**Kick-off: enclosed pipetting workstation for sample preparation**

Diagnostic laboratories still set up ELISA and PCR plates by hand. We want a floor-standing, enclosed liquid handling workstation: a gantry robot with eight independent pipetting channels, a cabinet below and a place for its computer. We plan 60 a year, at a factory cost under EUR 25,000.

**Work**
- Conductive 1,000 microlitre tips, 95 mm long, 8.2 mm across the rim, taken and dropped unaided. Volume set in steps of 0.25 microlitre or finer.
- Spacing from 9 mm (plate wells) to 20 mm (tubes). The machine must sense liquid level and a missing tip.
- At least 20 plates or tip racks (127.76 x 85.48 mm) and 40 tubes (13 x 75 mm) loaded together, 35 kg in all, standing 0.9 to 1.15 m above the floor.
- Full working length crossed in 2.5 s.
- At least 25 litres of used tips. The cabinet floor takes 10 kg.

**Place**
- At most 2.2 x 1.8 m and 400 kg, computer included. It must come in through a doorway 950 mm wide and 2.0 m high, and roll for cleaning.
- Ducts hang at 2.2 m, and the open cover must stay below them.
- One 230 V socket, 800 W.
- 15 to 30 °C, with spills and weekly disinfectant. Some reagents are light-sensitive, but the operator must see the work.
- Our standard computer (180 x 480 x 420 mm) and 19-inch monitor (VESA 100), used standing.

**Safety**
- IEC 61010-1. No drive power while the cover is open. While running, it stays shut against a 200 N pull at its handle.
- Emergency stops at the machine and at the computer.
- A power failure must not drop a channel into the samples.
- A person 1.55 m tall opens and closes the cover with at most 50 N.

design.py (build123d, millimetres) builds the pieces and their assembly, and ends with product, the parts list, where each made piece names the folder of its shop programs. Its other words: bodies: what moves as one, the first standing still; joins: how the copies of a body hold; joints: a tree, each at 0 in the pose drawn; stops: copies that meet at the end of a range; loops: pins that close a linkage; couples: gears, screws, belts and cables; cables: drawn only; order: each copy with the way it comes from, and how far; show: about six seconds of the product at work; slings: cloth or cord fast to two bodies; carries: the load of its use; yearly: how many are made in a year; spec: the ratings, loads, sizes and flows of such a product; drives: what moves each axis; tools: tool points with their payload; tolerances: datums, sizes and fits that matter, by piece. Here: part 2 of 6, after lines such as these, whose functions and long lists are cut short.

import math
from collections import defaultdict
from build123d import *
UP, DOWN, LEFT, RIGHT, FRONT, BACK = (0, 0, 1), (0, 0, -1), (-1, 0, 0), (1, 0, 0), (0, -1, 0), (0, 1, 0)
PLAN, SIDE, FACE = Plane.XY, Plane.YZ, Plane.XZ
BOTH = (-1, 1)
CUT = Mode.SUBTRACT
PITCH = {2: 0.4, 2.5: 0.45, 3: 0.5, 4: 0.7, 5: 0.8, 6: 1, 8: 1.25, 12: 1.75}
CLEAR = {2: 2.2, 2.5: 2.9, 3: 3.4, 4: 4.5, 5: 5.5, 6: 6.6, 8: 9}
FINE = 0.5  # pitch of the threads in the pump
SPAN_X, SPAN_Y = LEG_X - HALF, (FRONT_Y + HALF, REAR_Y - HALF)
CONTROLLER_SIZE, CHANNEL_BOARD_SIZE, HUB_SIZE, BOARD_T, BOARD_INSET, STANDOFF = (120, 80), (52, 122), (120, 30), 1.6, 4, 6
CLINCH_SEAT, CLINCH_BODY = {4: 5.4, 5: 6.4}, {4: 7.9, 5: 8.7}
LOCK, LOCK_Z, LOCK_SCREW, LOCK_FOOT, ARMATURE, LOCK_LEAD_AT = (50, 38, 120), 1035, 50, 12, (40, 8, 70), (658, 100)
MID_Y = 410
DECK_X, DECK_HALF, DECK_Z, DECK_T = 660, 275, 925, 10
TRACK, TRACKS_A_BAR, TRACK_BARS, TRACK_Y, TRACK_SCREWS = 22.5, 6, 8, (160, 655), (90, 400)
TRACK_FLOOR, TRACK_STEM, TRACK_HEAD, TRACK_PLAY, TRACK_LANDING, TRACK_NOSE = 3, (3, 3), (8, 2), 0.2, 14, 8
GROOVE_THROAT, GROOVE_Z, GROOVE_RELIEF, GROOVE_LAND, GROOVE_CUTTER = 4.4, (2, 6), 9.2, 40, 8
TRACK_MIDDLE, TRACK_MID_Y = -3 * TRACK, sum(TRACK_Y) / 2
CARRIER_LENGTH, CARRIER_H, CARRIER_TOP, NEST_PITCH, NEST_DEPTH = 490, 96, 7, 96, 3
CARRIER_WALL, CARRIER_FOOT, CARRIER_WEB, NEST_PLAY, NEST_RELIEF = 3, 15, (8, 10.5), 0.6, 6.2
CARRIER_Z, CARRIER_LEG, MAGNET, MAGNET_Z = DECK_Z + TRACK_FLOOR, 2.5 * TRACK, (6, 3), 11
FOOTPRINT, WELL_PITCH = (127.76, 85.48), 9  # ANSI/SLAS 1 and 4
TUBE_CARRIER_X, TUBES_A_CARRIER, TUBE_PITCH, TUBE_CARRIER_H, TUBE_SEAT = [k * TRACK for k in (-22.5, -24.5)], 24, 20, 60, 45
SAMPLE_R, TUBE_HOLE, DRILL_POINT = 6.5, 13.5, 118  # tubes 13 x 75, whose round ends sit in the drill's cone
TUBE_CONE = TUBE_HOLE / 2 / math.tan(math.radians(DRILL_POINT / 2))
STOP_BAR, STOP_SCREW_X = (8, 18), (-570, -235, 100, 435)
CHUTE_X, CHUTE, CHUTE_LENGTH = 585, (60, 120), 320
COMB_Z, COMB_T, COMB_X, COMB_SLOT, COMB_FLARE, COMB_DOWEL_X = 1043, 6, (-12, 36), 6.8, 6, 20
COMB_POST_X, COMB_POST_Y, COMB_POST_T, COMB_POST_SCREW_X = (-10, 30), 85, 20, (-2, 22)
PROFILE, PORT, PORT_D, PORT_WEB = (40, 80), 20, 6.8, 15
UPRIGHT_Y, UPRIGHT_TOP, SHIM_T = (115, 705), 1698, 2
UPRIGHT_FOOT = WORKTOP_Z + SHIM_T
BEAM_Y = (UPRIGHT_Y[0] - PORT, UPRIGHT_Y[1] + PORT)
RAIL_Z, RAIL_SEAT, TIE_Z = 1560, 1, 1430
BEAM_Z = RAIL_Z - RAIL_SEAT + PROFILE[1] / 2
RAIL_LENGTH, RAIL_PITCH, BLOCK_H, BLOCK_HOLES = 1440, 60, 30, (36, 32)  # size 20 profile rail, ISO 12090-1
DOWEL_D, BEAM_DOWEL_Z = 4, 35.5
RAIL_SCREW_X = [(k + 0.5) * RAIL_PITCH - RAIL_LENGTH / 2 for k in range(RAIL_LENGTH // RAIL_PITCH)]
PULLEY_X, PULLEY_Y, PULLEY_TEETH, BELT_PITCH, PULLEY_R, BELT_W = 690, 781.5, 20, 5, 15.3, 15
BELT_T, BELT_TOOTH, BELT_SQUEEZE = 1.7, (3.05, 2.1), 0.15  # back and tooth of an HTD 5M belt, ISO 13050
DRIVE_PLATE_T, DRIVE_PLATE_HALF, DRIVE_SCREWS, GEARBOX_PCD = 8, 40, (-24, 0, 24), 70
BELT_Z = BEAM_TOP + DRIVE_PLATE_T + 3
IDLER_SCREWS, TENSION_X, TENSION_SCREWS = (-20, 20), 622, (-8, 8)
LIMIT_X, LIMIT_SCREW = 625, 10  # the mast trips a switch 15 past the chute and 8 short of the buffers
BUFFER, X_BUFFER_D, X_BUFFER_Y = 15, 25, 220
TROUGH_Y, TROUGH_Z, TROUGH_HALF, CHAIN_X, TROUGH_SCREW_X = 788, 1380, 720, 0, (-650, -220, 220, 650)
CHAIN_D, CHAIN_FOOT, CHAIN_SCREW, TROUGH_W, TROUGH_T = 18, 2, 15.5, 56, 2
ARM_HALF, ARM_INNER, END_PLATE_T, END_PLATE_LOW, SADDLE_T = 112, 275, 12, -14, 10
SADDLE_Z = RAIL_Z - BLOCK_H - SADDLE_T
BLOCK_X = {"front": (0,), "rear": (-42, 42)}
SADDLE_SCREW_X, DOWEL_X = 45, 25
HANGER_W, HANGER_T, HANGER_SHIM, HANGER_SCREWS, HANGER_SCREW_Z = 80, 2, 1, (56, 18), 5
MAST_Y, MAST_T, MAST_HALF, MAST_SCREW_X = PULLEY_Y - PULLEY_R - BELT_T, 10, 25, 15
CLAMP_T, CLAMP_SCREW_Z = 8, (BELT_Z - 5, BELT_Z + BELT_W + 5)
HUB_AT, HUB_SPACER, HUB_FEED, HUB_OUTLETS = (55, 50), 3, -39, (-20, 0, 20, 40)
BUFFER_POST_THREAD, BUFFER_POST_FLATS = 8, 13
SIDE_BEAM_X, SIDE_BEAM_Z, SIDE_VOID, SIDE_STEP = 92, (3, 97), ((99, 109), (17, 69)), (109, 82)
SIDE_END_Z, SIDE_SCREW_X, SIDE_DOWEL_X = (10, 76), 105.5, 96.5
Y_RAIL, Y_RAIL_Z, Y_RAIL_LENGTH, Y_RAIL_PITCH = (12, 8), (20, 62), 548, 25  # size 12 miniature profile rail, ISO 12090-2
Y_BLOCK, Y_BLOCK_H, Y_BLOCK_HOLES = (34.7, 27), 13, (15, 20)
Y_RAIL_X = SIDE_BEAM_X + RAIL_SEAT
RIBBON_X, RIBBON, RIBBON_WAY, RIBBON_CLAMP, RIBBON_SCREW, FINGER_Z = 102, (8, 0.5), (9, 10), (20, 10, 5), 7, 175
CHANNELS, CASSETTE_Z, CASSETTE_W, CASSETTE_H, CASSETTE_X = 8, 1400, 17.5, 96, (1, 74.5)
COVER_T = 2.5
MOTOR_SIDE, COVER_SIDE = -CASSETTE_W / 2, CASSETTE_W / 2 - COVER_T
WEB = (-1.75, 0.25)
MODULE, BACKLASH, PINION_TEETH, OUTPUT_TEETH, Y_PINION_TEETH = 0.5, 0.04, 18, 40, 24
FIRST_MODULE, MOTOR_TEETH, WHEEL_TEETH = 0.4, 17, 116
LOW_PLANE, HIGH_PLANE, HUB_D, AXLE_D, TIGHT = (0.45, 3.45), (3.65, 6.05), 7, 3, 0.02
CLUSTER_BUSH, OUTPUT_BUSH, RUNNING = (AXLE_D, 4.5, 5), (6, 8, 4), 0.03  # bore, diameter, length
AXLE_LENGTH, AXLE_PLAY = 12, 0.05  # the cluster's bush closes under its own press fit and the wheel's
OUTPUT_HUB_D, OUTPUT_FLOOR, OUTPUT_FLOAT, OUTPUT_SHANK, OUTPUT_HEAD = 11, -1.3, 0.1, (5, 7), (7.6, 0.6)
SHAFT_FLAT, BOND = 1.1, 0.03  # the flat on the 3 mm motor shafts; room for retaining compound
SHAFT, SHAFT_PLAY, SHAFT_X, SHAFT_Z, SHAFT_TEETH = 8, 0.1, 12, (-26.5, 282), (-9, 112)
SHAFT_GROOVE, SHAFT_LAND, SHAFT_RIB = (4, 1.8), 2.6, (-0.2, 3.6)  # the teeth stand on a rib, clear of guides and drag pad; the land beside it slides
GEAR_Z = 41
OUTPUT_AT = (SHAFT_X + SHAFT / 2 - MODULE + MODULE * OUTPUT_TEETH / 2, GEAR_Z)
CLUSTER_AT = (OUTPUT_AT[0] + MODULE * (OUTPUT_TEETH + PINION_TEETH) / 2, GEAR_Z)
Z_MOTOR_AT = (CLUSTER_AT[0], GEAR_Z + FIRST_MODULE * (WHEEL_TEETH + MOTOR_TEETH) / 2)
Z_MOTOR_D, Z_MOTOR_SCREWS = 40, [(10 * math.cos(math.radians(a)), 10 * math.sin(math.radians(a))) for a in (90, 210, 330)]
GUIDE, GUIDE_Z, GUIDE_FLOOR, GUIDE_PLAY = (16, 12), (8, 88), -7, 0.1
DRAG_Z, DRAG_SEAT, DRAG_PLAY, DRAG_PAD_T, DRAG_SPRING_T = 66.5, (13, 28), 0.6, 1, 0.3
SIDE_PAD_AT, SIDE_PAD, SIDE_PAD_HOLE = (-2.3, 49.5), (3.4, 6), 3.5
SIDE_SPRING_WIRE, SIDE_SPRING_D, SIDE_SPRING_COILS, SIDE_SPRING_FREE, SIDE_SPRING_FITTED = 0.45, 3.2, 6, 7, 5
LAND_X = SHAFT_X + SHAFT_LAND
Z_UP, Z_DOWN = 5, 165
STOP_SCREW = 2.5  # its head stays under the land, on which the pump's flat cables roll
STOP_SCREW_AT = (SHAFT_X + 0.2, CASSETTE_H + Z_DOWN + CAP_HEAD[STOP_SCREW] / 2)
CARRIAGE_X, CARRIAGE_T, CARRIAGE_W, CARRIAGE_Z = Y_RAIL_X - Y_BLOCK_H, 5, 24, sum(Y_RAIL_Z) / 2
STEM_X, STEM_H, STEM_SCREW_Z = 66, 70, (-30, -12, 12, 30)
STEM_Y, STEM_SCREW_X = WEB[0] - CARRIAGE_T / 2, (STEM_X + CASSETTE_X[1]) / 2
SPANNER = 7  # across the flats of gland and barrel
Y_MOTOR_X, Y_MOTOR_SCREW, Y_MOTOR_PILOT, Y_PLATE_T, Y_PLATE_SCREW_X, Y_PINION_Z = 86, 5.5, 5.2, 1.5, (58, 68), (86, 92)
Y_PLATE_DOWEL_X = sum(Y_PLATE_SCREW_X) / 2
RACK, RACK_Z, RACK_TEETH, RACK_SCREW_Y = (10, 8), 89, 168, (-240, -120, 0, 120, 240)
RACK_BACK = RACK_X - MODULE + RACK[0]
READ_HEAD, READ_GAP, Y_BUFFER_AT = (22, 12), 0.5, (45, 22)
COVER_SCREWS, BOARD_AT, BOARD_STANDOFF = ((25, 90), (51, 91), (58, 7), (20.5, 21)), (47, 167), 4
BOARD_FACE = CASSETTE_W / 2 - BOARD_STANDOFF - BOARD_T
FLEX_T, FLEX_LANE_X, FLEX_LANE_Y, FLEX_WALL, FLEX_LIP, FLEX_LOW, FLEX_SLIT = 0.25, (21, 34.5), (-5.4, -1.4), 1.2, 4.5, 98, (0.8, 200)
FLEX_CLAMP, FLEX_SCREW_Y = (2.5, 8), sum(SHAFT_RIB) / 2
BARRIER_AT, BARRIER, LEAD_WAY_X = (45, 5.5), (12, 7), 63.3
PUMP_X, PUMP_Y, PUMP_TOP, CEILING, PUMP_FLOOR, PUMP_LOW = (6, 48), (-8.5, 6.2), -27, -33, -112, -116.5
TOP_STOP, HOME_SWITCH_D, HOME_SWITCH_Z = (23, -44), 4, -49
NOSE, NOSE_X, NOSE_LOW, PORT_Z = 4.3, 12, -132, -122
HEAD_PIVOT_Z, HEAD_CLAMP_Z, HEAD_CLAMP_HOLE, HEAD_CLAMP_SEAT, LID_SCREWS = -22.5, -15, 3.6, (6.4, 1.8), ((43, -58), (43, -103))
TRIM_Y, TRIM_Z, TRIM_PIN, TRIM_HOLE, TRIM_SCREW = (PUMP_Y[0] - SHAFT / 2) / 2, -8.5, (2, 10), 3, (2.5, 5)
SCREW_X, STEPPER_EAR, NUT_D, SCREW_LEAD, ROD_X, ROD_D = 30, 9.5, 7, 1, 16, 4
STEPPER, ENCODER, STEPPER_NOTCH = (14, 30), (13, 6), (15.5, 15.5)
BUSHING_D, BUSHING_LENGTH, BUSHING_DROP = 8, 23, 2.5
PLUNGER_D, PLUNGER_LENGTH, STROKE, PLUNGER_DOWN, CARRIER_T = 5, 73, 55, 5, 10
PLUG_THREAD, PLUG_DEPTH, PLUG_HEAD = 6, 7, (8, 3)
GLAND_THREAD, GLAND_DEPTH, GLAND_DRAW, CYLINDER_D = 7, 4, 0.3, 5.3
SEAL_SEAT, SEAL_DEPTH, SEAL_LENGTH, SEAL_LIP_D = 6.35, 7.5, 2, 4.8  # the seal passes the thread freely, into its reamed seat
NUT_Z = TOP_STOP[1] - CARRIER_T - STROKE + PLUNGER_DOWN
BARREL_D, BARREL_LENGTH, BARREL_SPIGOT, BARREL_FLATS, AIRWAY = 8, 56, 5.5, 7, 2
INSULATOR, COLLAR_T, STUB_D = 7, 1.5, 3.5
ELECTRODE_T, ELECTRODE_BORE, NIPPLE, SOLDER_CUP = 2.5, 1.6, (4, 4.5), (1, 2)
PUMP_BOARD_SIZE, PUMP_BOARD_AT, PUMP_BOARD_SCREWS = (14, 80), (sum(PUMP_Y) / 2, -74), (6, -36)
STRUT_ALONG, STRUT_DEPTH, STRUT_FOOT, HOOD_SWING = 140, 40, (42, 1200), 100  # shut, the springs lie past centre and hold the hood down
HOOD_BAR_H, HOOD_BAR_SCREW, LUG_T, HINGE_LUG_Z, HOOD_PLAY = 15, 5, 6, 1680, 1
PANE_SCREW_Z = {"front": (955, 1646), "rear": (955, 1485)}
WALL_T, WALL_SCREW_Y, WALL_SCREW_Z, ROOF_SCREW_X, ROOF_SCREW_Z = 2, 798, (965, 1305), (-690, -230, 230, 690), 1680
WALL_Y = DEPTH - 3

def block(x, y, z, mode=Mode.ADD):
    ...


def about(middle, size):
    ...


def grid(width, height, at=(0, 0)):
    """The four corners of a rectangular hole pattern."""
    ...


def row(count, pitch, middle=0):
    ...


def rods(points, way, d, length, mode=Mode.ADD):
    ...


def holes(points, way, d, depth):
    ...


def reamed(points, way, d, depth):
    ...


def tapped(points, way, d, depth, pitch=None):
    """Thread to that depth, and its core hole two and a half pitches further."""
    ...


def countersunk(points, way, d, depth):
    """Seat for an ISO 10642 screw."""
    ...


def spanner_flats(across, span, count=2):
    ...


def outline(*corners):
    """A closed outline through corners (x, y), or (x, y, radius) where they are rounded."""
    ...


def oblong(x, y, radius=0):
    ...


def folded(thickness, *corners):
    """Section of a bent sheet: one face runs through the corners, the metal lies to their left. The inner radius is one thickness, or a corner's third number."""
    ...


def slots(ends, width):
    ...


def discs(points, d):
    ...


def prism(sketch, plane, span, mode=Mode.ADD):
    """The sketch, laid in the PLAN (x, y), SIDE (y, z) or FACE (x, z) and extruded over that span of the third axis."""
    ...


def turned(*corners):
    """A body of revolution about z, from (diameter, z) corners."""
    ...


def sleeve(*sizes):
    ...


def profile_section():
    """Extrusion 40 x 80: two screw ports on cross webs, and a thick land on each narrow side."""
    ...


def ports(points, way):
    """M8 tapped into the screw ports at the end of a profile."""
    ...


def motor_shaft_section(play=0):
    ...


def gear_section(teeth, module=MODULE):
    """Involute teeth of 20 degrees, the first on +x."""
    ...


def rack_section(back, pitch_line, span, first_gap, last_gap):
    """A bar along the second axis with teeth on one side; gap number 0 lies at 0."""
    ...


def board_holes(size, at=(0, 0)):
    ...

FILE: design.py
def make_carrier_stop():
    """Of magnetic stainless steel: each carrier's magnets draw it home against this bar."""
    with BuildPart() as bar:
        block(about(TRACK_MIDDLE, TRACK_BARS * TRACK * TRACKS_A_BAR), about(0, STOP_BAR[0]), (0, STOP_BAR[1]))
        holes([(x, 0, STOP_BAR[1]) for x in STOP_SCREW_X], DOWN, CLEAR[4], STOP_BAR[1])
    return bar.part


def track_groove(x, lands):
    """A milled T groove, which holds a carrier down on a rail. Only its lands, one at each end, are close on the rail's head."""
    length = about(0, CARRIER_LENGTH)
    block(about(x, GROOVE_THROAT), length, (0, GROOVE_Z[0]), CUT)
    block(about(x, TRACK_HEAD[0] + TRACK_PLAY if lands else GROOVE_RELIEF), length, GROOVE_Z, CUT)
    if lands:
        prism(oblong(about(x, GROOVE_RELIEF), about(0, CARRIER_LENGTH - 2 * GROOVE_LAND), GROOVE_CUTTER / 2), PLAN, GROOVE_Z, CUT)


def carrier_section():
    """Six tracks wide; its two legs stand five tracks apart, and a web ties their feet."""
    half, under, boss, (web_low, web_top) = 3 * TRACK - 0.5, CARRIER_H - CARRIER_TOP, MAGNET_Z + 4.5, CARRIER_WEB
    leg = [(4.5, web_top, 1), (4.5, boss, 1), (CARRIER_WALL / 2, boss + 2, 1), (CARRIER_WALL / 2, under, 1)]
    foot = [(-CARRIER_FOOT / 2, web_low, 1), (-CARRIER_FOOT / 2, 0, 0.5), (CARRIER_FOOT / 2, 0, 0.5), (CARRIER_FOOT / 2, web_low + 0.5, 1)]
    outside = [*((CARRIER_LEG + x, z, r) for x, z, r in foot + leg), (half, under, 1), (half, CARRIER_H, 0.5)]
    inside = [(CARRIER_LEG - x, z, r) for x, z, r in leg]
    with BuildSketch() as section:
        for right, mode in ((outside, Mode.ADD), (inside, CUT)):
            add(outline(*right, *[(-x, z, r) for x, z, r in right[::-1]]), mode=mode)
    return section.sketch


def make_plate_carrier():
    """The left groove locates it, the right one only holds it down. The nests' corners are relieved, for plates of any corner radius."""
    width, depth, floor = FOOTPRINT[0] + NEST_PLAY, FOOTPRINT[1] + NEST_PLAY, (CARRIER_H - NEST_DEPTH, CARRIER_H)  # ANSI/SLAS 1 footprint
    with BuildPart() as carrier:
        prism(carrier_section(), FACE, about(0, CARRIER_LENGTH))
        for s in BOTH:
            track_groove(s * CARRIER_LEG, lands=s < 0)
        for y in row(5, NEST_PITCH):
            prism(oblong(about(0, width), about(y, depth)), PLAN, floor, CUT)
            prism(discs(grid(width - NEST_RELIEF, depth, (0, y)), NEST_RELIEF), PLAN, floor, CUT)
            prism(oblong(about(0, 106), about(y, 72), 3.1), PLAN, (CARRIER_H - CARRIER_TOP, CARRIER_H), CUT)  # tips hang through
        holes([(s * CARRIER_LEG, CARRIER_LENGTH / 2, MAGNET_Z) for s in BOTH], FRONT, MAGNET[0] + 0.1, MAGNET[1])
    return carrier.part


def make_tube_carrier():
    with BuildPart() as carrier:
        block(about(0, TRACK - 1), about(0, CARRIER_LENGTH), (0, TUBE_CARRIER_H))
        track_groove(0, lands=True)
        holes([(0, y, TUBE_CARRIER_H) for y in row(TUBES_A_CARRIER, TUBE_PITCH)], DOWN, TUBE_HOLE, TUBE_SEAT)
        with Locations(*[(0, y, TUBE_CARRIER_H - TUBE_SEAT - TUBE_CONE / 2) for y in row(TUBES_A_CARRIER, TUBE_PITCH)]):
            Cone(0, TUBE_HOLE / 2, TUBE_CONE, mode=CUT)
        reamed([(0, CARRIER_LENGTH / 2, MAGNET_Z)], FRONT, MAGNET[0] - 0.08, MAGNET[1] + 0.5)
    return carrier.part


def make_chute():
    with BuildPart() as chute:
        prism(oblong(about(0, CHUTE[0]), about(0, CHUTE[1]), 5), PLAN, (-CHUTE_LENGTH, 0))
        prism(oblong(about(0, CHUTE[0] - 4), about(0, CHUTE[1] - 4), 3), PLAN, (-CHUTE_LENGTH, 0), CUT)
    return chute.part


def make_chute_rim():
    with BuildPart() as rim:
        prism(oblong(about(0, CHUTE[0] + 24), about(0, CHUTE[1] + 24), 8), PLAN, (0, 2))
        prism(oblong(about(0, CHUTE[0] + 0.2), about(0, CHUTE[1] + 0.2), 5.1), PLAN, (0, 2), CUT)
    return rim.part


def make_tip_comb():
    """The necks of the tip cones enter the flared slots; as they rise, the tips stay behind and fall down the chute.
    It bridges the chute on two dowelled posts, under thumb screws in line with the tips, so that comb and chute come out for cleaning without a tool."""
    front, span, mouth = COMB_X[0], (0, COMB_T), WELL_PITCH - 1.2
    with BuildPart() as comb:
        prism(oblong(COMB_X, about(0, 2 * COMB_POST_Y + COMB_POST_T), 4), PLAN, span)
        for y in row(CHANNELS, WELL_PITCH):
            prism(slots([((front, y), (0, y))], COMB_SLOT), PLAN, span, CUT)
            prism(outline((front, y - mouth / 2), (front + COMB_FLARE, y - COMB_SLOT / 2), (front + COMB_FLARE, y + COMB_SLOT / 2), (front, y + mouth / 2)), PLAN, span, CUT)
        prism(slots([((COMB_DOWEL_X, COMB_POST_Y - 1.5), (COMB_DOWEL_X, COMB_POST_Y + 1.5))], DOWEL_D + 0.1), PLAN, span, CUT)
        holes([(0, s * COMB_POST_Y, COMB_T) for s in BOTH], DOWN, CLEAR[6], COMB_T)
        reamed([(COMB_DOWEL_X, -COMB_POST_Y, COMB_T)], DOWN, DOWEL_D + 0.08, COMB_T)
    return comb.part


def make_comb_post():
    height = COMB_Z - DECK_Z
    with BuildPart() as post:
        block(COMB_POST_X, about(0, COMB_POST_T), (0, height))
        tapped([(x, 0, 0) for x in COMB_POST_SCREW_X], UP, 6, 12)
        tapped([(0, 0, height)], DOWN, 6, 12)
        reamed([(COMB_DOWEL_X, 0, height)], DOWN, DOWEL_D - TIGHT, 11)
    return post.part


# Gantry

def upright_body(outer):
    """outer: the side (-1 front, 1 rear) of the port that lies in line with the beam."""
    prism(profile_section(), PLAN, (UPRIGHT_FOOT, UPRIGHT_TOP))
    ports([(0, s * PORT, UPRIGHT_FOOT) for s in BOTH], UP)
    ports([(0, outer * PORT, UPRIGHT_TOP)], DOWN)
    holes([(20, outer * PORT, BEAM_Z + s * PORT) for s in BOTH], LEFT, CLEAR[8], PROFILE[0])
    holes([(0, 40, TIE_Z + s * PORT) for s in BOTH], FRONT, CLEAR[8], PROFILE[1])
    for s in BOTH:  # drilled on both faces, so that it serves at either end
        tapped([(20 * s, outer * PORT, z) for z in PANE_SCREW_Z["rear" if outer > 0 else "front"]], (-s, 0, 0), 5, 11.5)
        reamed([(20 * s, outer * PORT, BEAM_Z + t * BEAM_DOWEL_Z) for t in BOTH], (-s, 0, 0), DOWEL_D + 0.08, 12)


def make_front_upright():
    with BuildPart() as upright:
        upright_body(-1)
        for s in BOTH:
            tapped([(20 * s, t * PORT, z) for t in BOTH for z in (STRUT_FOOT[1], HINGE_LUG_Z)], (-s, 0, 0), 5, 11.5)
        tapped([(0, -PROFILE[1] / 2, LOCK_Z + s * LOCK_SCREW) for s in BOTH], BACK, 5, 8)
    return upright.part


def make_rear_upright():
    with BuildPart() as upright:
        upright_body(1)
    return upright.part


def make_upright_shim():
    """Cut 0.5 to 4 thick, and slid in round the slack bolts until the gantry stands untwisted on all four uprights; drawn at the mean thickness."""
    width, depth = PROFILE
    with BuildPart() as shim:
        prism(oblong(about(0, width), about(0, depth), 3), PLAN, (0, SHIM_T))
        prism(slots([((0, s * PORT), (width, s * PORT)) for s in BOTH], CLEAR[8]), PLAN, (0, SHIM_T), CUT)
    return shim.part


def beam_body():
    prism(profile_section(), SIDE, (-SPAN_X, SPAN_X))
    block((-SPAN_X, SPAN_X), about(0, 20.2), (-40, RAIL_SEAT - 40), CUT)  # seat of the size 20 rail
    tapped([(x, 0, RAIL_SEAT - 40) for x in RAIL_SCREW_X], UP, 5, 7)
    for s in BOTH:
        ports([(s * SPAN_X, 0, t * PORT) for t in BOTH], (-s, 0, 0))
        reamed([(s * SPAN_X, 0, t * BEAM_DOWEL_Z) for t in BOTH], (-s, 0, 0), DOWEL_D - TIGHT, 12)


def make_front_beam():
    with BuildPart() as beam:
        beam_body()
    return beam.part


def make_rear_beam():
    with BuildPart() as beam:
        beam_body()
        tapped([(x, 0, 40) for x in (*(x - PULLEY_X for x in DRIVE_SCREWS), *(x + PULLEY_X for x in IDLER_SCREWS), *(x + TENSION_X for x in TENSION_SCREWS))], DOWN, 5, 8)
        tapped([(s * LIMIT_X + t * LIMIT_SCREW, 20, -PORT) for s in BOTH for t in BOTH], FRONT, 3, 8)
    return beam.part


def make_tie():
    half = (UPRIGHT_Y[1] - UPRIGHT_Y[0] - PROFILE[1]) / 2
    with BuildPart() as tie:
        prism(profile_section(), FACE, (-half, half))
        for s in BOTH:
            ports([(0, s * half, t * PORT) for t in BOTH], (0, -s, 0))
        tapped([(-20, s * X_BUFFER_Y, PORT) for s in BOTH], RIGHT, 6, 12)
    return tie.part


def make_motor_plate():
    beam = BEAM_Y[1] - PULLEY_Y
    with BuildPart() as plate:
        prism(oblong(about(0, 2 * DRIVE_PLATE_HALF), (beam - 18, 32), 4), PLAN, (0, DRIVE_PLATE_T))
        prism(discs([(0, 0)], 50.05), PLAN, (0, DRIVE_PLATE_T), CUT)  # pilot of a 60 mm gearbox
        holes([(x, y, DRIVE_PLATE_T) for x, y in (*grid(GEARBOX_PCD / math.sqrt(2), GEARBOX_PCD / math.sqrt(2)), *((x, beam) for x in DRIVE_SCREWS))], DOWN, CLEAR[5], DRIVE_PLATE_T)
    return plate.part


def make_idler_plate():
    beam = BEAM_Y[1] - PULLEY_Y
    with BuildPart() as plate:
        prism(outline((-DRIVE_PLATE_HALF, beam - 18, 4), (DRIVE_PLATE_HALF, beam - 18, 4), (DRIVE_PLATE_HALF, beam + 18, 6), (16, 16, 10), (-16, 16, 10), (-DRIVE_PLATE_HALF, beam + 18, 6)), PLAN, (0, DRIVE_PLATE_T))
        prism(slots([((x - 5, beam), (x + 5, beam)) for x in IDLER_SCREWS], CLEAR[5]), PLAN, (0, DRIVE_PLATE_T), CUT)
        tapped([(0, 0, DRIVE_PLATE_T)], DOWN, 8, DRIVE_PLATE_T)
    return plate.part


def make_tension_block():
    with BuildPart() as tensioner:
        prism(oblong((-14, 14), (-8, 18), 2), PLAN, (0, DRIVE_PLATE_T))
        holes([(x, 0, DRIVE_PLATE_T) for x in TENSION_SCREWS], DOWN, CLEAR[5], DRIVE_PLATE_T)
        holes([(-14, 11, DRIVE_PLATE_T / 2)], RIGHT, CLEAR[4], 16)
        tapped([(14, 11, DRIVE_PLATE_T / 2)], LEFT, 4, 12)
    return tensioner.part


def make_chain_trough():
    wall = WALL_Y - WALL_T
    with BuildPart() as trough:
        prism(folded(TROUGH_T, (-TROUGH_W, 18), (-TROUGH_W, 0), (0, 0), (0, 40)), SIDE, (-TROUGH_HALF + 60, TROUGH_HALF))
        reamed([(x, 0, 30) for x in TROUGH_SCREW_X], FRONT, CLINCH_SEAT[4], TROUGH_T)
        reamed([(CHAIN_X, TROUGH_Y - wall + s * CHAIN_SCREW, 0) for s in BOTH], UP, CLINCH_SEAT[4], TROUGH_T)
    return trough.part


# Arm

def make_end_plate():
    """Its inner face is y = 0; z counts from the underside of the cassettes. It is drilled to serve at either end."""
    high, shoulder, middle = SADDLE_Z - CASSETTE_Z, SIDE_BEAM_Z[1], -END_PLATE_T / 2
    with BuildPart() as plate:
        right = [(ARM_HALF, END_PLATE_LOW, 6), (ARM_HALF, shoulder), (86, shoulder, 4.5), (86, high, 2)]
        prism(outline(*right, *[(-x, *rest) for x, *rest in right[::-1]]), FACE, (-END_PLATE_T, 0))
        prism(oblong((-34, 34), (30, 102), 10), FACE, (-END_PLATE_T, 0), CUT)
        holes([(s * SIDE_SCREW_X, 0, z) for s in BOTH for z in SIDE_END_Z], FRONT, CLEAR[5], END_PLATE_T)
        reamed([(s * SIDE_DOWEL_X, 0, z) for s in BOTH for z in SIDE_END_Z], FRONT, DOWEL_D + 0.03, END_PLATE_T)
        for s, d in zip(BOTH, (BUFFER_POST_THREAD, 4)):
            tapped([(s * Y_BUFFER_AT[0], 0, Y_BUFFER_AT[1])], FRONT, d, END_PLATE_T)
        tapped([(x, 0, z) for x, z in grid(*HANGER_SCREWS, (0, HANGER_SCREW_Z))], FRONT, 5, END_PLATE_T)
        tapped([(s * x, -END_PLATE_T, z) for s in BOTH for x, z in hub_screws()], BACK, 3, 7)
        tapped([(s * RIBBON_X + t * RIBBON_SCREW, middle, shoulder) for s in BOTH for t in BOTH], DOWN, 3, 6.5)
        tapped([(s * SADDLE_SCREW_X, middle, high) for s in BOTH], DOWN, 5, 12)
        reamed([(s * DOWEL_X, middle, high) for s in BOTH], DOWN, 5 - TIGHT, 10)
    return plate.part


def make_buffer_post():
    """At each end of the arm one row stands back by a well's pitch. This brings its buffer out as far, so that both rows stop together. z = 0 on the end plate."""
    d, end, height, relief = BUFFER_POST_THREAD, -END_PLATE_T, WELL_PITCH, -2 * PITCH[BUFFER_POST_THREAD]
    with BuildPart() as post:
        turned((0, end), (d - 1.8, end), (d, end + 0.9), (d, relief), (d - 1.8, relief), (d - 1.8, 0), (BUFFER, 0), (BUFFER, height), (0, height))
        tapped([(0, 0, height)], DOWN, 4, 11.5)
        spanner_flats(BUFFER_POST_FLATS, (2, height))
    return post.part


def hub_screws():
    return [(HUB_AT[0], HUB_AT[1] + s * (HUB_SIZE[0] / 2 - BOARD_INSET)) for s in BOTH]


def make_front_saddle():
    """A leaf that hangs the arm from the front block. Stiff along the rails and upright, it gives across them (90 N a mm),
    so that the rear rail alone guides, and rails that are not quite parallel do not bind. It lies about the rail's centre line."""
    top, leg, low = SADDLE_Z + SADDLE_T - CASSETTE_Z, MID_Y - ARM_INNER - END_PLATE_T - HANGER_SHIM - BEAM_Y[0], END_PLATE_LOW
    with BuildPart() as saddle:
        prism(folded(HANGER_T, (leg, low), (leg, top), (-24, top)), SIDE, about(0, HANGER_W))
        holes([(x, y, top) for x, y in grid(*BLOCK_HOLES)], DOWN, CLEAR[5], HANGER_T)
        holes([(x, leg, z) for x, z in grid(*HANGER_SCREWS, (0, HANGER_SCREW_Z))], FRONT, CLEAR[5], HANGER_T)
    return saddle.part


def make_saddle_shim():
    with BuildPart() as shim:
        prism(oblong(about(0, HANGER_W), about(0, 2 * (HANGER_SCREW_Z - END_PLATE_LOW)), 2), FACE, (-HANGER_SHIM, 0))
        holes([(x, 0, z) for x, z in grid(*HANGER_SCREWS)], FRONT, CLEAR[5], HANGER_SHIM)
    return shim.part


def make_rear_saddle():
    """About the rail's centre line; -y looks toward the channels."""
    plate_y = ARM_INNER + END_PLATE_T / 2 - (BEAM_Y[1] - MID_Y)
    with BuildPart() as saddle:
        right = [(85, -40, 4), (85, 22, 4), (MAST_HALF, 22, 6), (MAST_HALF, 85, 4)]  # its tail carries the mast and the end of the energy chain
        prism(outline(*right, *[(-x, y, r) for x, y, r in right[::-1]]), PLAN, (0, SADDLE_T))
        holes([(x, y, SADDLE_T) for middle in BLOCK_X["rear"] for x, y in grid(*BLOCK_HOLES, (middle, 0))], DOWN, CLEAR[5], SADDLE_T)
        holes([(s * SADDLE_SCREW_X, plate_y, SADDLE_T) for s in BOTH], DOWN, CLEAR[5], SADDLE_T)
        reamed([(s * DOWEL_X, plate_y, SADDLE_T) for s in BOTH], DOWN, 5.03, SADDLE_T)
        holes([(s * MAST_SCREW_X, MAST_Y - MAST_T / 2 - BEAM_Y[1], SADDLE_T) for s in BOTH], DOWN, CLEAR[5], SADDLE_T)
        tapped([(0, TROUGH_Y + s * CHAIN_SCREW - BEAM_Y[1], SADDLE_T) for s in BOTH], DOWN, 4, SADDLE_T)
    return saddle.part


def make_mast():
    foot = SADDLE_Z + SADDLE_T
    with BuildPart() as mast:
        block((-MAST_HALF, MAST_HALF), (-MAST_T, 0), (foot, CLAMP_SCREW_Z[1] + 6))
        tapped([(s * MAST_SCREW_X, -MAST_T / 2, foot) for s in BOTH], UP, 5, 12)
        tapped([(s * MAST_SCREW_X, 0, z) for s in BOTH for z in CLAMP_SCREW_Z], FRONT, 4, MAST_T)
    return mast.part


def make_belt_clamp():
    """Its lands meet the mast only when the belt's back is squeezed."""
    channel, (tooth, height) = BELT_T - BELT_SQUEEZE, BELT_TOOTH
    with BuildPart() as clamp:
        prism(oblong((-MAST_HALF, MAST_HALF), (-9.5, BELT_W + 9.5), 2), FACE, (0, CLAMP_T))
        block((-MAST_HALF, MAST_HALF), (0, channel), (-1.6, BELT_W + 1.6), CUT)
        prism(slots([((x, 0), (x, BELT_W)) for x in row(9, BELT_PITCH)], tooth), FACE, (channel, channel + height), CUT)  # gaps for 5M teeth
        holes([(s * MAST_SCREW_X, 0, z - BELT_Z) for s in BOTH for z in CLAMP_SCREW_Z], BACK, CLEAR[4], CLAMP_T)
    return clamp.part


def side_beam_section():
    """A closed box, for the twist of channels that stand beside it; on top, the trough of their flat cables."""
    (low, high), (step_x, step_z), (left, right), rim = SIDE_BEAM_Z, SIDE_STEP, about(RIBBON_X, RIBBON_WAY[0]), SIDE_BEAM_Z[1] + RIBBON_WAY[1]
    with BuildSketch() as section:
        add(outline((SIDE_BEAM_X, low, 1), (ARM_HALF, low, 1), (ARM_HALF, step_z, 1), (step_x, step_z, 1), (step_x, rim, 0.5), (right, rim, 0.5), (right, high), (left, high),
                    (left, rim, 0.5), (left - 1.5, rim, 0.5), (left - 1.5, RACK_Z), (SIDE_BEAM_X, RACK_Z)))
        add(oblong(*SIDE_VOID, 1.5), mode=CUT)
    return section.sketch


def y_rail_screws():
    return row(Y_RAIL_LENGTH // Y_RAIL_PITCH + 1, Y_RAIL_PITCH)


def make_side_beam():
    """Both rails and the rack lie against the lower shoulders of seats that are cut in one set-up."""
    length = (-ARM_INNER, ARM_INNER)
    with BuildPart() as beam:
        prism(side_beam_section(), FACE, length)
        for z in Y_RAIL_Z:
            block((SIDE_BEAM_X, Y_RAIL_X), length, (z - Y_RAIL[0] / 2, z + Y_RAIL[0] / 2 + 0.2), CUT)
        block((SIDE_BEAM_X, RACK_BACK), length, (RACK_Z - RACK[1] / 2, RACK_Z + RACK[1] / 2 + 0.2), CUT)
        tapped([(Y_RAIL_X, y, z) for y in y_rail_screws() for z in Y_RAIL_Z], RIGHT, 3, SIDE_VOID[0][0] - Y_RAIL_X)
        countersunk([(SIDE_STEP[0], y, RACK_Z) for y in RACK_SCREW_Y], LEFT, 3, SIDE_STEP[0] - RACK_BACK)
        for s in BOTH:
            tapped([(SIDE_SCREW_X, s * ARM_INNER, z) for z in SIDE_END_Z], (0, -s, 0), 5, 10)
            reamed([(SIDE_DOWEL_X, s * ARM_INNER, z) for z in SIDE_END_Z], (0, -s, 0), DOWEL_D - TIGHT, 10)
    return beam.part


def make_y_rack():
    with BuildPart() as rack:
        prism(rack_section(0, MODULE - RACK[0], (1 - ARM_INNER, ARM_INNER - 1), -RACK_TEETH, RACK_TEETH), PLAN, about(0, RACK[1]))
        tapped([(0, y, 0) for y in RACK_SCREW_Y], LEFT, 3, 5.5)
    return rack.part


def make_y_carriage():
    """Its foot is screwed to a block of the lower rail or, turned over, of the upper one; a cassette is screwed to its stem.
    y counts from the middle of the stem, z from half way between the rails."""
    rail, face = Y_RAIL_Z[0] - CARRIAGE_Z, CARRIAGE_X - CARRIAGE_T
    edge = rail - Y_BLOCK[1] / 2
    with BuildPart() as carriage:
        block((STEM_X, CASSETTE_X[1]), about(0, CARRIAGE_T), about(0, STEM_H))
        block((CASSETTE_X[1], face), about(0, CARRIAGE_T), (-STEM_H / 2, rail + Y_BLOCK[1] / 2))
        prism(oblong(about(0, CARRIAGE_W), (edge - 2.5, rail + Y_BLOCK[1] / 2), 2), SIDE, (face, CARRIAGE_X + 2))
        block((CARRIAGE_X, CARRIAGE_X + 2), about(0, CARRIAGE_W), (edge, 0), CUT)  # the lip that is left squares it on the block
        prism(discs(grid(*Y_BLOCK_HOLES, (0, rail)), 6.2), SIDE, (face, face + 2), CUT)
        holes([(face + 2, y, z) for y, z in grid(*Y_BLOCK_HOLES, (0, rail))], RIGHT, CLEAR[3], CARRIAGE_T - 2)
        holes([(STEM_SCREW_X, -CARRIAGE_T / 2, z) for z in STEM_SCREW_Z], BACK, CLEAR[3], CARRIAGE_T)
    return carriage.part

def make_ribbon_clamp():
    """One face grips a channel's flat cable, the other the four of a row."""
    length, width, height = RIBBON_CLAMP
    with BuildPart() as clamp:
        block(about(0, length), about(0, width), (0, height))
        block(about(0, RIBBON[0] + 0.4), about(0, width), (0, 0.9 * RIBBON[1]), CUT)
        block(about(0, RIBBON[0] + 0.4), about(0, width), (height - 0.9 * RIBBON[1] * CHANNELS / 2, height), CUT)
        holes([(s * RIBBON_SCREW, 0, height) for s in BOTH], DOWN, 3.2, height)
    return clamp.part


# Channel

def stepper_notch():
    """The pump's stepper rises into it."""
    return oblong(about(SCREW_X, STEPPER_NOTCH[0]), (-STEPPER_NOTCH[1], STEPPER_NOTCH[1]), 2.6)


def make_cassette():
    (inner, outer), gear_side, motor_side = CASSETTE_X, (WEB[1], COVER_SIDE), (MOTOR_SIDE, WEB[0])
    ledge = CARRIAGE_Z + STEM_H / 2
    with BuildPart() as cassette:
        prism(oblong(CASSETTE_X, (0, CASSETTE_H), 1), FACE, (MOTOR_SIDE, COVER_SIDE))
        prism(stepper_notch(), FACE, (MOTOR_SIDE, COVER_SIDE), CUT)
        # way of the Z shaft, and the seats of its guides and pads
        block(about(SHAFT_X, SHAFT + 1), (-SHAFT / 2 - 0.5, COVER_SIDE), (0, CASSETTE_H), CUT)
        for z in GUIDE_Z:
            prism(oblong(about(SHAFT_X + GUIDE_PLAY / 2, GUIDE[0] + GUIDE_PLAY), about(z, GUIDE[1] + GUIDE_PLAY), 2.6), FACE, (GUIDE_FLOOR, COVER_SIDE), CUT)
        prism(oblong(about(SHAFT_X, DRAG_SEAT[0]), about(DRAG_Z, DRAG_SEAT[1]), 5.1), FACE, (SHAFT / 2 - 0.4, COVER_SIDE), CUT)
        holes([(inner, *SIDE_PAD_AT)], RIGHT, SIDE_PAD_HOLE, LAND_X + SIDE_PAD[1] + SIDE_SPRING_FITTED - inner)
        # room of the gears on one side of the web, of the flat motor on the other
        for at, d in ((CLUSTER_AT, FIRST_MODULE * WHEEL_TEETH + 2), (OUTPUT_AT, MODULE * OUTPUT_TEETH + 2.4), (Z_MOTOR_AT, 28)):
            prism(discs([at], d), FACE, gear_side, CUT)
        prism(discs([OUTPUT_AT], OUTPUT_HUB_D + 0.6), FACE, (OUTPUT_FLOOR, WEB[1]), CUT)
        prism(discs([Z_MOTOR_AT], Z_MOTOR_D + 1.2), FACE, motor_side, CUT)
        # rebate for the carriage's stem: its wall squares the channel, its ledge carries it
        block((STEM_X, outer), motor_side, (0, ledge), CUT)
        prism(slots([((STEM_X + 2.6, ledge - 5), (STEM_X + 2.6, ledge))], 5.2), FACE, motor_side, CUT)
        # seats of the light barrier and the read head, and the ways of their leads
        prism(oblong(about(BARRIER_AT[0], BARRIER[0]), about(BARRIER_AT[1], BARRIER[1]), 2.6), FACE, (MOTOR_SIDE, 4), CUT)
        prism(oblong((STEM_X, outer + 3), about(CARRIAGE_Z, READ_HEAD[1] + 0.2), 2.6), FACE, gear_side, CUT)
        way = [BARRIER_AT, (LEAD_WAY_X, BARRIER_AT[1]), (LEAD_WAY_X, CASSETTE_H + 2)]
        prism(slots(list(zip(way, way[1:])), 3.2), FACE, (MOTOR_SIDE, MOTOR_SIDE + 3), CUT)
        way = [(STEM_X + 2.6, CARRIAGE_Z + 2), (LEAD_WAY_X, CARRIAGE_Z + 18), (LEAD_WAY_X, CASSETTE_H + 2)]
        prism(slots(list(zip(way, way[1:])), 3.2), FACE, (COVER_SIDE - 2, COVER_SIDE), CUT)
        block(about(Z_MOTOR_AT[0], 8), motor_side, (Z_MOTOR_AT[1], CASSETTE_H), CUT)
        reamed([(Z_MOTOR_AT[0], WEB[1], Z_MOTOR_AT[1])], FRONT, 8, WEB[1] - WEB[0])
        holes([(Z_MOTOR_AT[0] + x, WEB[1], Z_MOTOR_AT[1] + z) for x, z in Z_MOTOR_SCREWS], FRONT, CLEAR[2], WEB[1] - WEB[0])
        reamed([(CLUSTER_AT[0], WEB[1], GEAR_Z)], FRONT, AXLE_D, WEB[1] - MOTOR_SIDE)
        reamed([(OUTPUT_AT[0], OUTPUT_FLOOR, GEAR_Z)], FRONT, OUTPUT_SHANK[0], OUTPUT_FLOOR - MOTOR_SIDE)
        tapped([(STEM_SCREW_X, COVER_SIDE, CARRIAGE_Z + z) for z in STEM_SCREW_Z], FRONT, 3, COVER_SIDE - WEB[0])
        tapped([(x, COVER_SIDE, z) for x, z in COVER_SCREWS], FRONT, 3, 7)
        tapped([(x, 0, CASSETTE_H) for x in Y_PLATE_SCREW_X], DOWN, 3, 7.5)
        reamed([(Y_PLATE_DOWEL_X, 0, CASSETTE_H)], DOWN, 2 - TIGHT, 6)
        holes([(BARRIER_AT[0], 0, 0)], UP, 4, 2)
    return cassette.part


def make_cassette_cover():
    """It closes the gear room and rises above the cassette to carry the board; its finger holds the flat cable over the trough."""
    (inner, outer), top, left = CASSETTE_X, BOARD_AT[1] + CHANNEL_BOARD_SIZE[1] / 2 + 4, BOARD_AT[0] - 28
    span, (low, high) = (COVER_SIDE, COVER_SIDE + COVER_T), about(FINGER_Z, RIBBON_CLAMP[1])
    with BuildPart() as cover:
        prism(outline((inner, 0, 1), (outer, 0, 1), (outer, low, 3), (ARM_HALF + 1, low, 2), (ARM_HALF + 1, high, 2), (outer, high, 3), (outer, top, 4), (left, top, 4),
                      (left, CASSETTE_H, 3), (inner, CASSETTE_H, 1)), FACE, span)
        prism(oblong(about(BOARD_AT[0], 32), about(BOARD_AT[1], 94), 6), FACE, span, CUT)
        prism(stepper_notch(), FACE, span, CUT)
        countersunk([(x, span[1], z) for x, z in COVER_SCREWS], FRONT, 3, COVER_T)
        reamed([(x, span[1], z) for x, z in board_holes(CHANNEL_BOARD_SIZE, BOARD_AT)], FRONT, 4.2, COVER_T)
        tapped([(RIBBON_X + s * RIBBON_SCREW, span[1], FINGER_Z) for s in BOTH], FRONT, 3, COVER_T)
    return cover.part


def make_drag_pad():
    """Pressed on the Z shaft with 10 N. With side pad and guides it holds about 6 N: nearly twice the weight of pump and shaft."""
    with BuildPart() as pad:
        prism(oblong(about(0, DRAG_SEAT[0] - DRAG_PLAY), about(0, DRAG_SEAT[1] - DRAG_PLAY), 5), FACE, (0, DRAG_PAD_T))
    return pad.part


def make_drag_spring():
    """A bow between pad and cover, as it sits: its middle lies on the pad."""
    x, z = ((size - DRAG_PLAY) / 2 for size in DRAG_SEAT)
    rise, radius, corner = COVER_SIDE - SHAFT / 2 - DRAG_PAD_T - DRAG_SPRING_T, 10 * DRAG_SPRING_T, 3.5
    with BuildPart() as spring:
        prism(folded(DRAG_SPRING_T, (rise, z), (0, 3, radius), (0, -3, radius), (rise, -z)), SIDE, (-x, x))
        chamfer([edge for edge in spring.edges() if abs(edge.length - DRAG_SPRING_T) < 0.001 and abs(edge.center().Z) > z - 1], corner)
    return spring.part


def make_side_pad():
    """Pressed on the shaft's land with 6 N. The two pads keep the shaft in one corner of its guides, and these in one corner of their seats, so that their play doesn't reach the tip."""
    with BuildPart() as pad:
        sleeve(0, *SIDE_PAD)
    return pad.part


def make_side_spring():
    return ring(SIDE_SPRING_D - 2 * SIDE_SPRING_WIRE, SIDE_SPRING_D, 0, SIDE_SPRING_FITTED)


def guide_way_section():
    """The shaft slides on its back and on one flank. Land and other flank have the play, and the teeth are cleared."""
    near, far, land, relief, teeth = -SHAFT / 2, SHAFT / 2 + SHAFT_PLAY, SHAFT_LAND + SHAFT_PLAY, SHAFT_RIB[0] - 0.3, SHAFT / 2 + 0.4
    return outline((near, near), (land, near), (land, relief), (teeth, relief), (teeth, far), (near, far))


def guide_way(span):
    prism(guide_way_section(), PLAN, span, CUT)


def make_z_guide():
    """It lies free in its seat under the cover, with room to grow when the motor warms it."""
    with BuildPart() as guide:
        prism(oblong(about(0, GUIDE[0]), about(0, GUIDE[1]), 2.7), FACE, (GUIDE_FLOOR, COVER_SIDE - GUIDE_PLAY))
        guide_way(about(0, GUIDE[1]))
    return guide.part


def make_z_shaft():
    """z counts from the gap that faces the output gear."""
    low, high = (z - GEAR_Z for z in SHAFT_Z)
    with BuildPart() as shaft:
        prism(rack_section(-SHAFT / 2, SHAFT / 2 - MODULE, (low, high), *SHAFT_TEETH), FACE, about(0, SHAFT))
        block((-SHAFT / 2, SHAFT_GROOVE[1] - SHAFT / 2), about(0, SHAFT_GROOVE[0]), (low, high), CUT)  # the pump's flat cables lie here
        for span in ((-SHAFT / 2, SHAFT_RIB[0]), (SHAFT_RIB[1], SHAFT / 2)):
            block((SHAFT_LAND, SHAFT / 2), span, (low, high), CUT)
        tapped([(STOP_SCREW_AT[0] - SHAFT_X, -SHAFT / 2, z - GEAR_Z) for z in (HEAD_PIVOT_Z, HEAD_CLAMP_Z)], BACK, 3, SHAFT)
        tapped([(STOP_SCREW_AT[0] - SHAFT_X, -SHAFT / 2, STOP_SCREW_AT[1] - GEAR_Z)], BACK, STOP_SCREW, SHAFT)
        reamed([(STOP_SCREW_AT[0] - SHAFT_X, -SHAFT / 2, TRIM_Z - GEAR_Z)], BACK, TRIM_PIN[0] - TIGHT, SHAFT)
        tapped([(SHAFT / 2, FLEX_SCREW_Y, high - FLEX_CLAMP[1] / 2)], LEFT, 2.5, 3.3)
    return shaft.part


def make_flex_clamp():
    """Screwed on the rib at the top of the Z shaft, it grips the pump's two flat cables on the land. x = 0 on the rib."""
    (thick, height), jaw, step = FLEX_CLAMP, SHAFT_LAND - SHAFT / 2 + 0.9 * 2 * FLEX_T, SHAFT_RIB[0] - 0.1
    with BuildPart() as clamp:
        prism(outline((0, step), (jaw, step), (jaw, FLEX_LANE_Y[0]), (thick, FLEX_LANE_Y[0]), (thick, SHAFT / 2 + 0.5), (0, SHAFT / 2 + 0.5)), PLAN, about(0, height))
        holes([(0, FLEX_SCREW_Y, 0)], RIGHT, CLEAR[2.5], thick)
    return clamp.part


def flex_trough_screws():
    return board_holes(CHANNEL_BOARD_SIZE, BOARD_AT)[:2]


def make_flex_trough():
    """The loop of the pump's flat cables rolls between the Z shaft and its wall, over a floor that bridges the board's parts and under its lip.
    Their standing end is taped into the slit at its top."""
    (inner, outer), (lip, floor), (slit, slit_z) = FLEX_LANE_X, FLEX_LANE_Y, FLEX_SLIT
    back, top = floor + FLEX_WALL, BOARD_AT[1] + CHANNEL_BOARD_SIZE[1] / 2
    with BuildPart() as trough:
        prism(outline((inner, back), (inner, floor), (outer, floor), (outer, lip - FLEX_WALL), (outer + FLEX_WALL, lip - FLEX_WALL), (outer + FLEX_WALL, back)), PLAN, (FLEX_LOW, top))
        block((outer - FLEX_LIP, outer), (lip - FLEX_WALL, lip), (FLEX_LOW, slit_z - 2))
        block((outer - slit - FLEX_WALL, outer - slit), (lip, floor), (slit_z, top))
        rods([(x, back, z) for x, z in flex_trough_screws()], BACK, 7, BOARD_FACE - back)
        countersunk([(x, floor, z) for x, z in flex_trough_screws()], BACK, 3, BOARD_FACE - floor)
    return trough.part


def spur_gear(teeth, width, bore, module=MODULE):
    with BuildPart() as gear:
        prism(gear_section(teeth, module), PLAN, (0, width))
        reamed([(0, 0, width)], DOWN, bore, width)
    return gear.part


def shaft_pinion(teeth, width, module=MODULE):
    """Its bore takes the flat of the motor's shaft."""
    with BuildPart() as pinion:
        prism(gear_section(teeth, module), PLAN, (0, width))
        prism(motor_shaft_section(BOND), PLAN, (0, width), CUT)
    return pinion.part


def make_motor_pinion():
    return shaft_pinion(MOTOR_TEETH, 4.5, FIRST_MODULE)


def make_cluster_wheel():
    return spur_gear(WHEEL_TEETH, HIGH_PLANE[1] - HIGH_PLANE[0], HUB_D, FIRST_MODULE)


def output_hub():
    width, length = LOW_PLANE[1] - LOW_PLANE[0], LOW_PLANE[1] - OUTPUT_FLOOR - OUTPUT_FLOAT / 2
    return [(0, width), (OUTPUT_HUB_D, width), (OUTPUT_HUB_D, length - 0.3), (OUTPUT_HUB_D - 0.6, length), (0, length)]


def make_output_gear():
    """Case-hardened, like the pinion that drives it. Gears, bushes and rack are greased with a PTFE grease."""
    (_, width), *_, (_, length) = output_hub()
    with BuildPart() as gear:
        prism(gear_section(OUTPUT_TEETH), PLAN, (0, width))
        turned(*output_hub())
        reamed([(0, 0, length)], DOWN, OUTPUT_BUSH[1], length)
    return gear.part


def output_axle_outline():
    (shank, depth), (head, thick), journal, length = OUTPUT_SHANK, OUTPUT_HEAD, OUTPUT_BUSH[0] - RUNNING, OUTPUT_BUSH[2] + OUTPUT_FLOAT
    return [(0, -depth), (shank + TIGHT - 0.6, -depth), (shank + TIGHT, 0.3 - depth), (shank + TIGHT, 0), (journal, 0), (journal, length), (head, length), (head, length + thick), (0, length + thick)]


def make_output_axle():
    """Pressed in up to its shoulder, at z = 0; its head keeps the gear on."""
    return round_part(*output_axle_outline())


def gear_axle_outline():
    shank, journal, length = AXLE_D + TIGHT, AXLE_D - AXLE_PLAY, HIGH_PLANE[1] - WEB[1]
    depth = AXLE_LENGTH - length
    return [(0, -depth), (shank - 0.6, -depth), (shank, 0.3 - depth), (shank, 0), (journal, 0), (journal, length - 0.3), (journal - 0.6, length), (0, length)]


def make_gear_axle():
    """The cluster's axle. Pressed in until its shank, which ends at z = 0, lies flush with the floor of the gear room."""
    return round_part(*gear_axle_outline())


def make_y_pinion():
    return shaft_pinion(Y_PINION_TEETH, Y_PINION_Z[1] - Y_PINION_Z[0])


def cluster_hub():
    width, length, hub = HIGH_PLANE[0] - LOW_PLANE[0], HIGH_PLANE[1] - LOW_PLANE[0], HUB_D + 0.03
    return [(0, width), (hub, width), (hub, length - 0.3), (hub - 0.6, length), (0, length)]


def make_cluster_pinion():
    (_, width), *_, (_, length) = cluster_hub()
    with BuildPart() as pinion:
        prism(gear_section(PINION_TEETH), PLAN, (0, width))
        turned(*cluster_hub())
        reamed([(0, 0, length)], DOWN, CLUSTER_BUSH[1], length)
    return pinion.part


def make_y_motor_plate():
    """Its dowel and the seat of the motor's pilot set the pinion's depth in the rack."""
    tail, neck = Y_PLATE_SCREW_X[0] - 5, Y_PLATE_SCREW_X[1] + 4
    with BuildPart() as plate:
        right = [(tail, 4, 2), (neck, 4, 3), (neck + 5, 6, 3), (Y_MOTOR_X + 9, 6, 2)]
        prism(outline(*right, *[(x, -y, r) for x, y, r in right[::-1]]), PLAN, (0, Y_PLATE_T))
        holes([(x, 0, 0) for x in Y_PLATE_SCREW_X], UP, CLEAR[3], Y_PLATE_T)
        holes([(Y_MOTOR_X + s * Y_MOTOR_SCREW, 0, 0) for s in BOTH], UP, 2.4, Y_PLATE_T)
        reamed([(Y_MOTOR_X, 0, 0)], UP, Y_MOTOR_PILOT + 0.02, Y_PLATE_T)
        reamed([(Y_PLATE_DOWEL_X, 0, 0)], UP, 2.02, Y_PLATE_T)
    return plate.part


# Pump

def pump_board_screws():
    return [(PUMP_BOARD_AT[0], PUMP_BOARD_AT[1] + z) for z in PUMP_BOARD_SCREWS]


def make_pump_body():
    (inner, outer), wall = PUMP_X, SCREW_X + 8.5
    with BuildPart() as body:
        prism(outline((inner, PUMP_TOP), (outer, PUMP_TOP, 1), (outer, PUMP_LOW, 1), (NOSE_X, PUMP_LOW, 2.1), (NOSE_X, NOSE_LOW, 1), (inner, NOSE_LOW)), FACE, PUMP_Y)
        # the nose is narrow enough to stand between the noses of the facing row
        prism(outline((-NOSE, PUMP_FLOOR), (inner, PUMP_FLOOR), (inner, NOSE_LOW), (-NOSE, NOSE_LOW)), FACE, (-NOSE, NOSE))
        lug = SHAFT_X + 6
        prism(outline((inner, PUMP_TOP), (lug + 3, PUMP_TOP), (lug, PUMP_TOP + 3), (lug, -Z_UP, 1), (inner, -Z_UP, 1)), FACE, (PUMP_Y[0], -SHAFT / 2))
        prism(outline((inner, PUMP_FLOOR), (wall, PUMP_FLOOR, 2.6), (wall, TOP_STOP[1], 2.6), TOP_STOP, (TOP_STOP[0], CEILING, 2.1), (inner, CEILING)), FACE, (-5.8, PUMP_Y[1]), CUT)
        # the lug swings on its countersunk screw until the set screw bears on the shaft's pin, and is then clamped
        head_x, (seat_d, seat) = STOP_SCREW_AT[0], HEAD_CLAMP_SEAT
        countersunk([(head_x, PUMP_Y[0], HEAD_PIVOT_Z)], BACK, 3, -SHAFT / 2 - PUMP_Y[0])
        prism(discs([(head_x, HEAD_CLAMP_Z)], seat_d), FACE, (PUMP_Y[0], PUMP_Y[0] + seat), CUT)
        holes([(head_x, PUMP_Y[0] + seat, HEAD_CLAMP_Z)], BACK, HEAD_CLAMP_HOLE, -SHAFT / 2 - PUMP_Y[0] - seat)
        holes([(head_x, PUMP_Y[0], TRIM_Z)], BACK, TRIM_HOLE, -SHAFT / 2 - PUMP_Y[0])
        tapped([(inner, TRIM_Y, TRIM_Z)], RIGHT, TRIM_SCREW[0], TRIM_SCREW[1] + 1)
        tapped([(outer, y, z) for y, z in pump_board_screws()], LEFT, 3, 6.5)
        tapped([(x, PUMP_Y[1], z) for x, z in LID_SCREWS], FRONT, 2.5, 6)
        holes([(SCREW_X, 0, PUMP_TOP)], DOWN, NUT_D + 0.6, PUMP_TOP - TOP_STOP[1])
        tapped([(SCREW_X + s * STEPPER_EAR, 0, PUMP_TOP) for s in BOTH], DOWN, 2, PUMP_TOP - CEILING)
        reamed([(BARRIER_AT[0], 0, PUMP_TOP)], DOWN, 3 - TIGHT, 7)
        reamed([(ROD_X, 0, PUMP_TOP)], DOWN, ROD_D + 0.02, PUMP_TOP - CEILING)
        reamed([(ROD_X, 0, PUMP_FLOOR)], DOWN, ROD_D - TIGHT, PUMP_FLOOR - PUMP_LOW)
        holes([(outer, 0, HOME_SWITCH_Z)], LEFT, HOME_SWITCH_D + 0.1, outer - wall)
        # cylinder head: gland and seal from above, barrel from below, and the port of the pressure sensor between them
        holes([(0, 0, PUMP_FLOOR)], DOWN, CYLINDER_D, PUMP_FLOOR - NOSE_LOW)
        tapped([(0, 0, PUMP_FLOOR)], DOWN, GLAND_THREAD, GLAND_DEPTH, FINE)
        seal_seat([(0, 0, PUMP_FLOOR)], DOWN, SEAL_SEAT, SEAL_DEPTH)
        tapped([(0, 0, NOSE_LOW)], UP, GLAND_THREAD, BARREL_SPIGOT + 1, FINE)
        holes([(NOSE_X, 0, PORT_Z)], LEFT, 2, NOSE_X - 1)
    return body.part


def seal_seat(points, way, d, depth):
    """Reamed to a flat bottom, below the thread's run-out."""
    rods(points, way, d, depth, CUT)


def make_pump_lid():
    with BuildPart() as lid:
        prism(oblong(PUMP_X, (PUMP_LOW, PUMP_TOP), 1), FACE, (0, 1))
        holes([(x, 0, z) for x, z in LID_SCREWS], BACK, CLEAR[2.5], 1)
    return lid.part


def make_plunger_carrier():
    with BuildPart() as carrier:
        right = [(-4.2, 4.2, 4), (ROD_X - 10, 4.2, 5), (ROD_X - 4, 5.6, 5), (SCREW_X + 5.6, 5.6, 5)]
        prism(outline(*right, *[(x, -y, r) for x, y, r in right[::-1]]), PLAN, (0, CARRIER_T))
        tapped([(0, 0, CARRIER_T)], DOWN, PLUG_THREAD, CARRIER_T, FINE)
        tapped([(SCREW_X, 0, CARRIER_T)], DOWN, NUT_D, CARRIER_T, FINE)
        reamed([(ROD_X, 0, CARRIER_T)], DOWN, BUSHING_D + BOND, CARRIER_T)
    return carrier.part


def make_plunger_plug():
    """The plunger is screwed to it, and lifts out with it through the carrier; gland and seal then follow. z counts from the carrier's top."""
    d, (head, height) = PLUG_THREAD, PLUG_HEAD
    with BuildPart() as plug:
        turned((0, -PLUG_DEPTH), (d - 0.6, -PLUG_DEPTH), (d, 0.3 - PLUG_DEPTH), (d, -1), (d - 0.7, -1), (d - 0.7, 0), (head, 0), (head, height - 0.2), (head - 0.4, height), (0, height))
        holes([(0, 0, -PLUG_DEPTH)], UP, CLEAR[3], PLUG_DEPTH + height)
        spanner_flats(SPANNER, (0.5, height))
    return plug.part


def make_guide_rod():
    """The carrier's long ball bushing rolls on it, and takes the moment between lead screw and plunger."""
    with BuildPart() as rod:
        sleeve(0, ROD_D, PUMP_TOP - PUMP_LOW - 1)
    return rod.part


def plunger_outline():
    return [(0, -PLUNGER_LENGTH), (PLUNGER_D - 0.8, -PLUNGER_LENGTH), (PLUNGER_D, 1 - PLUNGER_LENGTH), (PLUNGER_D, -0.2), (PLUNGER_D - 0.4, 0), (0, 0)]


def make_plunger():
    with BuildPart() as plunger:
        turned(*plunger_outline())
        tapped([(0, 0, 0)], DOWN, 3, 7)
    return plunger.part


def make_gland():
    """Its head stays clear of the body, so that its plain nose clamps the seal on the floor of its seat, and the seal cannot follow the plunger."""
    d, head, nose, end = GLAND_THREAD, NUT_Z - PLUNGER_DOWN - PUMP_FLOOR, SEAL_SEAT - 0.1, SEAL_LENGTH - SEAL_DEPTH
    with BuildPart() as gland:
        turned((0, end), (nose, end), (nose, 0.5 - GLAND_DEPTH), (d, 0.9 - GLAND_DEPTH), (d, GLAND_DRAW - 1), (d - 0.7, GLAND_DRAW - 1), (d - 0.7, GLAND_DRAW), (8.4, GLAND_DRAW),
               (8.4, head - 0.2), (8, head), (0, head))
        reamed([(0, 0, end)], UP, PLUNGER_D + 0.06, head - end)
        spanner_flats(SPANNER, (GLAND_DRAW + 0.5, head))
    return gland.part


def make_barrel():
    """The cylinder; z counts from its shoulder under the nose."""
    d, end = GLAND_THREAD, -BARREL_LENGTH
    with BuildPart() as barrel:
        turned((0, end), (BARREL_D, end), (BARREL_D, 0), (d - 0.6, 0), (d - 0.6, 1), (d, 1), (d, BARREL_SPIGOT - 0.3), (d - 0.6, BARREL_SPIGOT), (0, BARREL_SPIGOT))
        holes([(0, 0, BARREL_SPIGOT)], DOWN, CYLINDER_D, BARREL_SPIGOT + BARREL_LENGTH)
        spanner_flats(SPANNER, (end, end + BARREL_FLATS))
    return barrel.part


def make_insulator():
    """It parts the electrode from the barrel, so that electrode, cone and conductive tip find the liquid and tell whether a tip is on."""
    d = CYLINDER_D - 0.05
    with BuildPart() as bush:
        turned((0, -COLLAR_T), (BARREL_D, -COLLAR_T), (BARREL_D, 0), (d, 0), (d, INSULATOR - 0.3), (d - 0.6, INSULATOR), (0, INSULATOR))
        reamed([(0, 0, INSULATOR)], DOWN, STUB_D + BOND, INSULATOR + COLLAR_T)
    return bush.part


def make_electrode():
    """The level lead is soldered into the cup in its collar, and the tip cone is screwed on its nipple. z counts from the collar's underside."""
    (d, length), top = NIPPLE, ELECTRODE_T + COLLAR_T + INSULATOR
    with BuildPart() as electrode:
        turned((0, -length), (d - 0.6, -length), (d, 0.3 - length), (d, -1), (d - 0.7, -1), (d - 0.7, 0), (BARREL_D, 0), (BARREL_D, ELECTRODE_T),
               (STUB_D, ELECTRODE_T), (STUB_D, top - 0.3), (STUB_D - 0.6, top), (0, top))
        holes([(0, 0, -length)], UP, ELECTRODE_BORE, length + top)
        holes([(BARREL_D / 2, 0, ELECTRODE_T / 2)], LEFT, *SOLDER_CUP)
        spanner_flats(SPANNER, (0, ELECTRODE_T))
    return electrode.part
